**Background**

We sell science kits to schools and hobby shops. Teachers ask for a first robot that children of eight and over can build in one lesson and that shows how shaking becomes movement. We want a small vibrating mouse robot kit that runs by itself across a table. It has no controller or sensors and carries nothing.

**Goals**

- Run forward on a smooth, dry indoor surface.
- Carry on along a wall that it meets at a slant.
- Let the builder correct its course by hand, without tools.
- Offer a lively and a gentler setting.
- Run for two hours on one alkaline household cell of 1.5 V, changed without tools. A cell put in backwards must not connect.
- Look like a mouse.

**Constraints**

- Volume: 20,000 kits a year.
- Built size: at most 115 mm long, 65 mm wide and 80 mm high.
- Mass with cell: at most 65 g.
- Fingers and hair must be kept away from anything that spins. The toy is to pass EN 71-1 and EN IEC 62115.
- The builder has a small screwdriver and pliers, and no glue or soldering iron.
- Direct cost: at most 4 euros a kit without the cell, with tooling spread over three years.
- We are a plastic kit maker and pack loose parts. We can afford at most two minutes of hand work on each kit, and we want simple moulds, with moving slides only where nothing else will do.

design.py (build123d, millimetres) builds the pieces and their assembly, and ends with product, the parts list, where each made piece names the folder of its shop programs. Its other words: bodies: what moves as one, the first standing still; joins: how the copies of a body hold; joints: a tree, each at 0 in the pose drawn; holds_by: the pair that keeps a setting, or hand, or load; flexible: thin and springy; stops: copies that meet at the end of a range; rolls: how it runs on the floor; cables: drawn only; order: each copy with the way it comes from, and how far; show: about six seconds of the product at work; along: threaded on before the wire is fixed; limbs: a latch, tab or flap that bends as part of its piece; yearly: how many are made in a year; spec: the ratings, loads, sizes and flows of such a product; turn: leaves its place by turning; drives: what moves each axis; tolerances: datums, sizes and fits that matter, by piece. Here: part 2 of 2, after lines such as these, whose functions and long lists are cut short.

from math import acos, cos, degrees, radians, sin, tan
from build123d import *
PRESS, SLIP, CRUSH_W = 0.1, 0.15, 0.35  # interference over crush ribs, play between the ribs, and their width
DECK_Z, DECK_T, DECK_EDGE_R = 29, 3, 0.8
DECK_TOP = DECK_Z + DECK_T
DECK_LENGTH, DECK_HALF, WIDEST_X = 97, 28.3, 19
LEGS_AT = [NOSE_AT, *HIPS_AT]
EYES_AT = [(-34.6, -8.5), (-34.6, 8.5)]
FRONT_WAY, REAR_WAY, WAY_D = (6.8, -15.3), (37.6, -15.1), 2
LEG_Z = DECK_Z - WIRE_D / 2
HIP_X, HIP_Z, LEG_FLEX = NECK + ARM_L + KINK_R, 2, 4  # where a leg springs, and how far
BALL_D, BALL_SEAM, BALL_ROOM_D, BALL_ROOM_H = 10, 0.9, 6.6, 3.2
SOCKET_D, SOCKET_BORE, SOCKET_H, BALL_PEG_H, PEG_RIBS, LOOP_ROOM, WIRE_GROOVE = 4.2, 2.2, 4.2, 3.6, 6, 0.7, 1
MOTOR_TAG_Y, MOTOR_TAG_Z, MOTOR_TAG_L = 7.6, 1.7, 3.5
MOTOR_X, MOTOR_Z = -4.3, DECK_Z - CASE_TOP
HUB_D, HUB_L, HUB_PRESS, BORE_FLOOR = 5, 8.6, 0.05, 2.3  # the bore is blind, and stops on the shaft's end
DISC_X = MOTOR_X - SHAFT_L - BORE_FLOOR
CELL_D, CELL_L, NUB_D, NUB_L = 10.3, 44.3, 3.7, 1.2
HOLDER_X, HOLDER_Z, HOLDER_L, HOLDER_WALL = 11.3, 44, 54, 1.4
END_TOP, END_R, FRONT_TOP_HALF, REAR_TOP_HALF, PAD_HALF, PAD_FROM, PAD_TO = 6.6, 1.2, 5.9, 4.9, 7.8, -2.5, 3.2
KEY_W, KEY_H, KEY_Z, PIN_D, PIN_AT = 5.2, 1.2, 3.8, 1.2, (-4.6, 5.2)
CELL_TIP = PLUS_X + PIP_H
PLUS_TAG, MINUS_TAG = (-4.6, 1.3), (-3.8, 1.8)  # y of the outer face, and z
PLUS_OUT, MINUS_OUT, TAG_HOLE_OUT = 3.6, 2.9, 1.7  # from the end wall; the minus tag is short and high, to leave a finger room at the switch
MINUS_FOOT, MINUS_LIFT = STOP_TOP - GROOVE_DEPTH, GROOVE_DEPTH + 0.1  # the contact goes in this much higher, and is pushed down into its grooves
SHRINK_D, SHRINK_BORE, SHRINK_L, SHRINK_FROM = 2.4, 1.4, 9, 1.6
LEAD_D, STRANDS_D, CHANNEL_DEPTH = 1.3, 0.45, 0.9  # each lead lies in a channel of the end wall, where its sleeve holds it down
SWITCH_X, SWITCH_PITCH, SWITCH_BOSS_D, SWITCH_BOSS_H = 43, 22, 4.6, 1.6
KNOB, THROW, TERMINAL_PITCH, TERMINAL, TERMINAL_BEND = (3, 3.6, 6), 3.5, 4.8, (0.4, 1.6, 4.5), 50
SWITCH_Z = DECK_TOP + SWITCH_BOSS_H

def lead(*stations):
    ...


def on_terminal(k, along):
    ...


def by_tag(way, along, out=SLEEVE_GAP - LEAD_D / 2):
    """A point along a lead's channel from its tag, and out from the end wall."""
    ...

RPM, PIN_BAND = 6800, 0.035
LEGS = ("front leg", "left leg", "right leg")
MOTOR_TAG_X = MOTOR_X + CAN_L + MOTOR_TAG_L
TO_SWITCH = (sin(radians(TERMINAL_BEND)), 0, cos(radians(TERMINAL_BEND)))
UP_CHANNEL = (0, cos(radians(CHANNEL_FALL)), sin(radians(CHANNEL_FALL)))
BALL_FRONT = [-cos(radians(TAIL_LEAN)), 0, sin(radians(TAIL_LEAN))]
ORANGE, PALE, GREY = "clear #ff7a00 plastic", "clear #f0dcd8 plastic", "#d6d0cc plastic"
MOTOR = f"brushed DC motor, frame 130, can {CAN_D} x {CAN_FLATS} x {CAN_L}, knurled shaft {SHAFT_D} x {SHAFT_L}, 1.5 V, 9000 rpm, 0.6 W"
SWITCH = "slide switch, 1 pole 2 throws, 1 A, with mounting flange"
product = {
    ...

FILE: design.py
    "pieces": {
        "Deck": {"folder": "deck", "material": "ABS", "finish": ORANGE},
        "Motor case": {"folder": "motor_case", "material": "PP", "finish": PALE},
        "Motor pad": {"folder": "motor_pad", "material": "foam", "finish": "black foam"},
        "Disc": {"folder": "disc", "material": "acetal (POM)", "finish": "#e8dfd2 plastic"},
        "Eye roller": {"folder": "eye_roller", "material": "PP", "finish": PALE},
        "Leg": {"folder": "leg", "material": "stainless spring steel 301", "finish": "stainless steel", "flexible": True},
        "Tail wire": {"folder": "tail_wire", "material": "stainless spring steel 301", "finish": "stainless steel", "flexible": True},
        "Tail ball": {"folder": "tail_ball", "material": "ABS", "finish": ORANGE},
        "Tail ball cap": {"folder": "tail_ball_cap", "material": "ABS", "finish": ORANGE},
        "Cell holder": {"folder": "cell_holder", "material": "ABS", "finish": GREY},
        "Contact keeper": {"folder": "contact_keeper", "material": "ABS", "finish": GREY},
        "Plus contact": {"folder": "plus_contact", "material": "brass C260", "finish": "nickel"},
        "Minus spring contact": {"folder": "minus_contact", "material": "stainless spring steel 301", "finish": "nickel", "flexible": True},
        "Cell hoop": {"folder": "cell_hoop", "material": "PP", "finish": PALE, "flexible": True},
        "Terminal sleeve": {"folder": "terminal_sleeve", "material": "rubber", "finish": "black rubber"},
        "Motor can": {"bought": MOTOR, "finish": "zinc steel", "material": "steel", "grams": 12},
        "Motor armature": {"bought": MOTOR, "finish": "steel", "material": "steel", "grams": 5},
        "Switch body": {"bought": SWITCH, "finish": "blackened steel", "grams": 1.3},
        "Switch slider": {"bought": SWITCH, "finish": "black plastic", "grams": 0.2},
        "Shrink tube": {"bought": "heat-shrink tube 2.4 x 9", "finish": "black rubber", "material": "rubber", "grams": 0.04},
        "Cell": {"bought": "CELL AAA", "finish": "#1c1c22 paint", "grams": 11.5},
        "Weight screw": {"bought": "ISO7045 M2x6"},
        "Weight nut": {"bought": "ISO10511 M2"},
        "Leg screw": {"bought": "TAPPING 3x8", "finish": "blackened steel"},
        "Case screw": {"bought": "TAPPING 3x8", "finish": "blackened steel"},
        "Eye screw": {"bought": "TAPPING 3x8", "finish": "blackened steel"},
        "Tail screw": {"bought": "TAPPING 3x8", "finish": "blackened steel"},
        "Switch screw": {"bought": "TAPPING 2x6", "finish": "zinc steel"},
        "Holder screw": {"bought": "TAPPING 2x6", "finish": "zinc steel"},
    },
    "bodies": {
        "body": ["Deck-1"],
        "disc": ["Motor armature-1", "Disc-1", "Weight screw-1", "Weight nut-1"],
        "left eye": ["Eye roller-1"],
        "right eye": ["Eye roller-2"],
        "knob": ["Switch slider-1"],
    },
    "joins": [
        ["Disc-1", "Motor armature-1", "press"],
        # The pad is self-adhesive. The case's screws draw its lugs onto the deck, and so shut the motor in between the vees and the squeezed pad
        ["Motor pad-1", "Motor can-1", "glue"],
        ["Tail ball cap-1", "Tail ball-1", "press"],
        ["Contact keeper-1", "Cell holder-1", "press"],
        ["Minus spring contact-1", "Cell holder-1", "press"],
        ["Cell hoop-1", "Cell holder-1", "snap"],
        ["Terminal sleeve-1", "Plus contact-1", "press"],
        ["Terminal sleeve-2", "Minus spring contact-1", "press"],
        ["Shrink tube-1", "Switch body-1", "press"],
        ["Shrink tube-2", "Switch body-1", "press"],
    ],
    "joints": [
        {"name": "disc", "type": "hinge", "on": "body", "moves": "disc", "at": [DISC_X, 0, MOTOR_Z], "axis": [1, 0, 0]},
        *[{"name": name, "type": "hinge", "on": "body", "moves": name, "at": [x, y, DECK_TOP], "axis": [0, 0, 1]} for name, (x, y) in zip(("left eye", "right eye"), EYES_AT)],
        # Off at 0; at the end of its throw the slider bridges the two wired terminals
        {"name": "switch", "type": "slide", "on": "body", "moves": "knob", "at": [SWITCH_X, 0, SWITCH_Z], "axis": [0, -1, 0], "range": [0, THROW], "holds_by": ["Switch slider-1", "Switch body-1"]},
    ],
    "limbs": [
        {"name": name, "of": f"Leg-{k + 1}", "box": [[HIP_X - 3, -3, -LEG_Z - 1], [HIP_X + 8, 3, -HIP_Z]], "at": [x + HIP_X, y, LEG_Z - HIP_Z], "axis": [0, -1, 0], "range": [-LEG_FLEX, LEG_FLEX]}
        for k, (name, (x, y)) in enumerate(zip(LEGS, LEGS_AT))
    ],
    "stops": [
        {"joint": "switch", "at": 0, "between": ["Switch slider-1", "Switch body-1"]},
        {"joint": "switch", "at": THROW, "between": ["Switch slider-1", "Switch body-1"]},
    ],
    # Direct drive: the motor bears 0.6 mN m for good and stalls at 2.5. Running takes about 0.25 mN m, at 6,800 rpm with the cell down to 1.3 V.
    # The weight's 4 g mm then shakes with 2 N, three times the mouse's weight.
    "drives": [{"joint": "disc", "by": ["Motor can-1", "Motor armature-1"], "rated": 0.0006, "peak": 0.0025, "speed": RPM * 6}],
    # One rail: the AAA cell, 1.5 V, 0.4 A running and, through the cell's own resistance, 1.6 A for the instant of starting, on leads of 0.14 mm2.
    # Plus contact > black lead > motor > second black lead > slide switch > pale lead > minus contact. The switch cuts the only drive; there is no sensor or board.
    # The leads come soldered to motor and switch; their two free ends go up through the deck, and their bare strands through the holes of the contacts' tags.
    "cables": [
        {"d": LEAD_D, "finish": "black plastic", "through": lead(
            (by_tag(-1, 0), (0, -1, 0)),
            (by_tag(-1, PAD_HALF + PLUS_TAG[0]), (0, -1, 0)),
            ((-11, -11.9, 46.5), (1, -0.1, 0)),
            ((0.5, -13.8, 44.4), (1, -0.2, -0.35)),
            ((*FRONT_WAY, DECK_TOP + 2), (0, 0, -1)),
            ((*FRONT_WAY, DECK_Z), (0, 0, -1)),
            ((11.5, -15, 24.3), (1, 0, -0.1)),
            ((27.5, -16, 22.6), (1, 0, -0.1)),
            ((32, -11.8, 21.8), (0, 1, -0.1)),
            ((27.5, -MOTOR_TAG_Y, MOTOR_Z + MOTOR_TAG_Z), (-1, 0, 0)),
            ((MOTOR_TAG_X - 0.5, -MOTOR_TAG_Y, MOTOR_Z + MOTOR_TAG_Z), (-1, 0, 0)),
        )},
        # 60 long, so that the motor and the switch are each fitted while the other lies by; its slack hangs in a loop
        {"d": LEAD_D, "finish": "black plastic", "through": lead(
            ((MOTOR_TAG_X - 0.5, MOTOR_TAG_Y, MOTOR_Z - MOTOR_TAG_Z), (1, 0, 0)),
            ((34.6, MOTOR_TAG_Y, 18), (1, 0, 0)),
            ((39.6, 12.5, 17), (0, 1, -0.3)),
            ((34.6, 17.5, 14.5), (-1, 0, -0.3)),
            ((28.1, 11, 13.2), (-0.1, -1, -0.1)),
            ((28.4, 4.5, 14.2), (0.15, -1, 0.2)),
            (on_terminal(1, SHRINK_FROM + SHRINK_L + 2), TO_SWITCH),
            (on_terminal(1, TERMINAL[2]), TO_SWITCH),
        )},
        {"d": LEAD_D, "finish": "#e6dcd8 plastic", "through": lead(
            (on_terminal(0, TERMINAL[2]), (0, 0, -1)),
            (on_terminal(0, SHRINK_FROM + SHRINK_L), (0, 0, -1)),
            ((41, -8.8, 12.2), (-0.5, -1, 0)),
            ((38.6, -13.4, 17), (-0.15, -0.25, 1)),
            ((*REAR_WAY, DECK_Z - 1), (0, 0, 1)),
            ((*REAR_WAY, DECK_TOP + 1), (0, 0, 1)),
            ((38.2, -11.9, 39.2), (0.05, 0.8, 0.8)),
            (by_tag(1, PAD_HALF + MINUS_TAG[0]), UP_CHANNEL),
            (by_tag(1, 0), UP_CHANNEL),
        )},
        # The bare strands, under the sleeves
        *[
            {"d": STRANDS_D, "finish": "copper", "through": lead(
                (by_tag(way, STRANDS_D), (way, 0, 0)),
                (by_tag(way, -STRANDS_D / 2, TAG_HOLE_OUT), (way, 0.8, 0)),
            )}
            for way in (-1, 1)
        ],
    ],
    # The steel that forms these press fits is trimmed to size when the moulds are tried
    "tolerances": {
        piece: {"features": [{"at": at, "size": [-PIN_BAND, PIN_BAND]}]}
        for piece, at in (
            ("Disc", [0, 0, (BORE_FLOOR + HUB_L) / 2]),
            ("Tail ball", [0, 0, BALL_SEAM - SOCKET_H / 2]),
            ("Tail ball cap", [(SOCKET_BORE + PRESS) / 2, 0, BALL_SEAM - BALL_PEG_H / 2]),
            ("Cell holder", [HOLDER_WALL / 2 - HOLDER_L / 2, *PIN_AT]),
        )
    },
    "order": [
        {"put": ["Deck-1"]},
        # Motor and switch are one loom. The disc is pressed on first, at the bench: a punch on its middle, an anvil under the shaft's tail
        {"group": "drive", "steps": [
            {"group": "motor", "steps": [
                {"put": ["Motor can-1", "Motor armature-1"]},
                {"group": "weighted disc", "steps": [
                    {"put": ["Disc-1"]},
                    {"put": ["Weight screw-1"], "from": [-1, 0, 0], "travel": 10},
                    {"put": ["Weight nut-1"], "from": [1, 0, 0], "travel": 12},
                ]},
                {"put": ["@weighted disc"], "from": [-1, 0, 0], "travel": 15},
                {"put": ["Motor pad-1"], "from": [0, 0, 1], "travel": 8},
            ]},
            {"put": ["Motor case-1"]},
            {"put": ["@motor"], "from": [0, 0, 1], "travel": 30},
        ]},
        {"put": ["@drive"], "from": [0, 0, -1], "travel": 20},
        {"put": ["Case screw-1", "Case screw-2"], "from": [0, 0, -1], "travel": 25},
        # The shrink tubes are on their leads before these are soldered, and then slide up over the terminals
        {"group": "switch", "steps": [
            {"put": ["Switch body-1", "Switch slider-1"]},
            {"put": ["Shrink tube-1"], "from": [0, 0, -1], "travel": 8},
            {"put": ["Shrink tube-2"], "from": [-v for v in TO_SWITCH], "travel": 8},
        ]},
        {"put": ["@switch"], "from": [1, 0, 0], "travel": 20},
        {"put": ["Switch screw-1", "Switch screw-2"], "from": [0, 0, 1], "travel": 12},
        {"put": ["Leg-1", "Leg-2", "Leg-3"], "from": [0, 0, -1], "travel": 10},
        {"put": ["Leg screw-1", "Leg screw-2", "Leg screw-3"], "from": [0, 0, -1], "travel": 40},
        {"put": ["Eye roller-1", "Eye roller-2"], "from": [0, 0, 1], "travel": 10},
        {"put": ["Eye screw-1", "Eye screw-2"], "from": [0, 0, 1], "travel": 15},
        {"group": "tail", "steps": [
            {"put": ["Tail ball cap-1"]},
            {"put": ["Tail wire-1"], "from": BALL_FRONT, "travel": 8},
            {"put": ["Tail ball-1"], "from": BALL_FRONT, "travel": 8},
        ]},
        {"put": ["@tail"], "from": [0, 0, 1], "travel": 20},
        {"put": ["Tail screw-1"], "from": [0, 0, 1], "travel": 15},
        {"group": "holder", "steps": [
            {"put": ["Cell holder-1"]},
            {"put": ["Plus contact-1"], "path": [[10, 0, 0], [0, 0, 15]]},
            {"put": ["Contact keeper-1"], "path": [[5, 0, 0], [0, 0, 15]]},
            {"put": ["Minus spring contact-1"], "path": [[0, 0, MINUS_LIFT], [-10, 0, 0], [0, 0, 15]]},
        ]},
        {"put": ["@holder"], "from": [0, 0, 1], "travel": 30},
        {"put": ["Holder screw-1", "Holder screw-2"], "from": [0, 0, 1], "travel": 25},
        # Now the two leads come up through the deck, are twisted through the tags and laid in their channels; the sleeves go on over the joints
        {"put": ["Terminal sleeve-1"], "from": [-1, 0, 0], "travel": 6},
        {"put": ["Terminal sleeve-2"], "from": [1, 0, 0], "travel": 6},
        {"put": ["Cell-1"], "turn": {"at": [HOLDER_X + CELL_TIP + NUB_L, 0, HOLDER_Z + CELL_D / 2], "axis": [0, -1, 0], "angle": 20}, "path": [[6, 0, 2], [0, 0, 20]]},
        {"put": ["Cell hoop-1"], "from": [0, 0, 1], "travel": 25},
    ],
    "rolls": {"along": [-1, 0, 0], "wheels": []},
    "show": [
        {"move": {"switch": THROW}, "seconds": 0.5},
        *[
            {"move": {"disc": 360 * step, "roll": 6 * step, "left eye": 60 * step, "right eye": -60 * step, **{leg: LEG_FLEX * (step % 2) for leg in LEGS}}, "seconds": 0.4, "steady": True}
            for step in range(1, 13)
        ],
        {"move": {"switch": 0}, "seconds": 0.5},
    ],
    "spec": {"grams": 62, "volts": 1.5, "watts": 0.6, "run_hours": 2, "size": [None, 2 * DECK_HALF, 70], "use": "toy", "rpm": RPM},
}
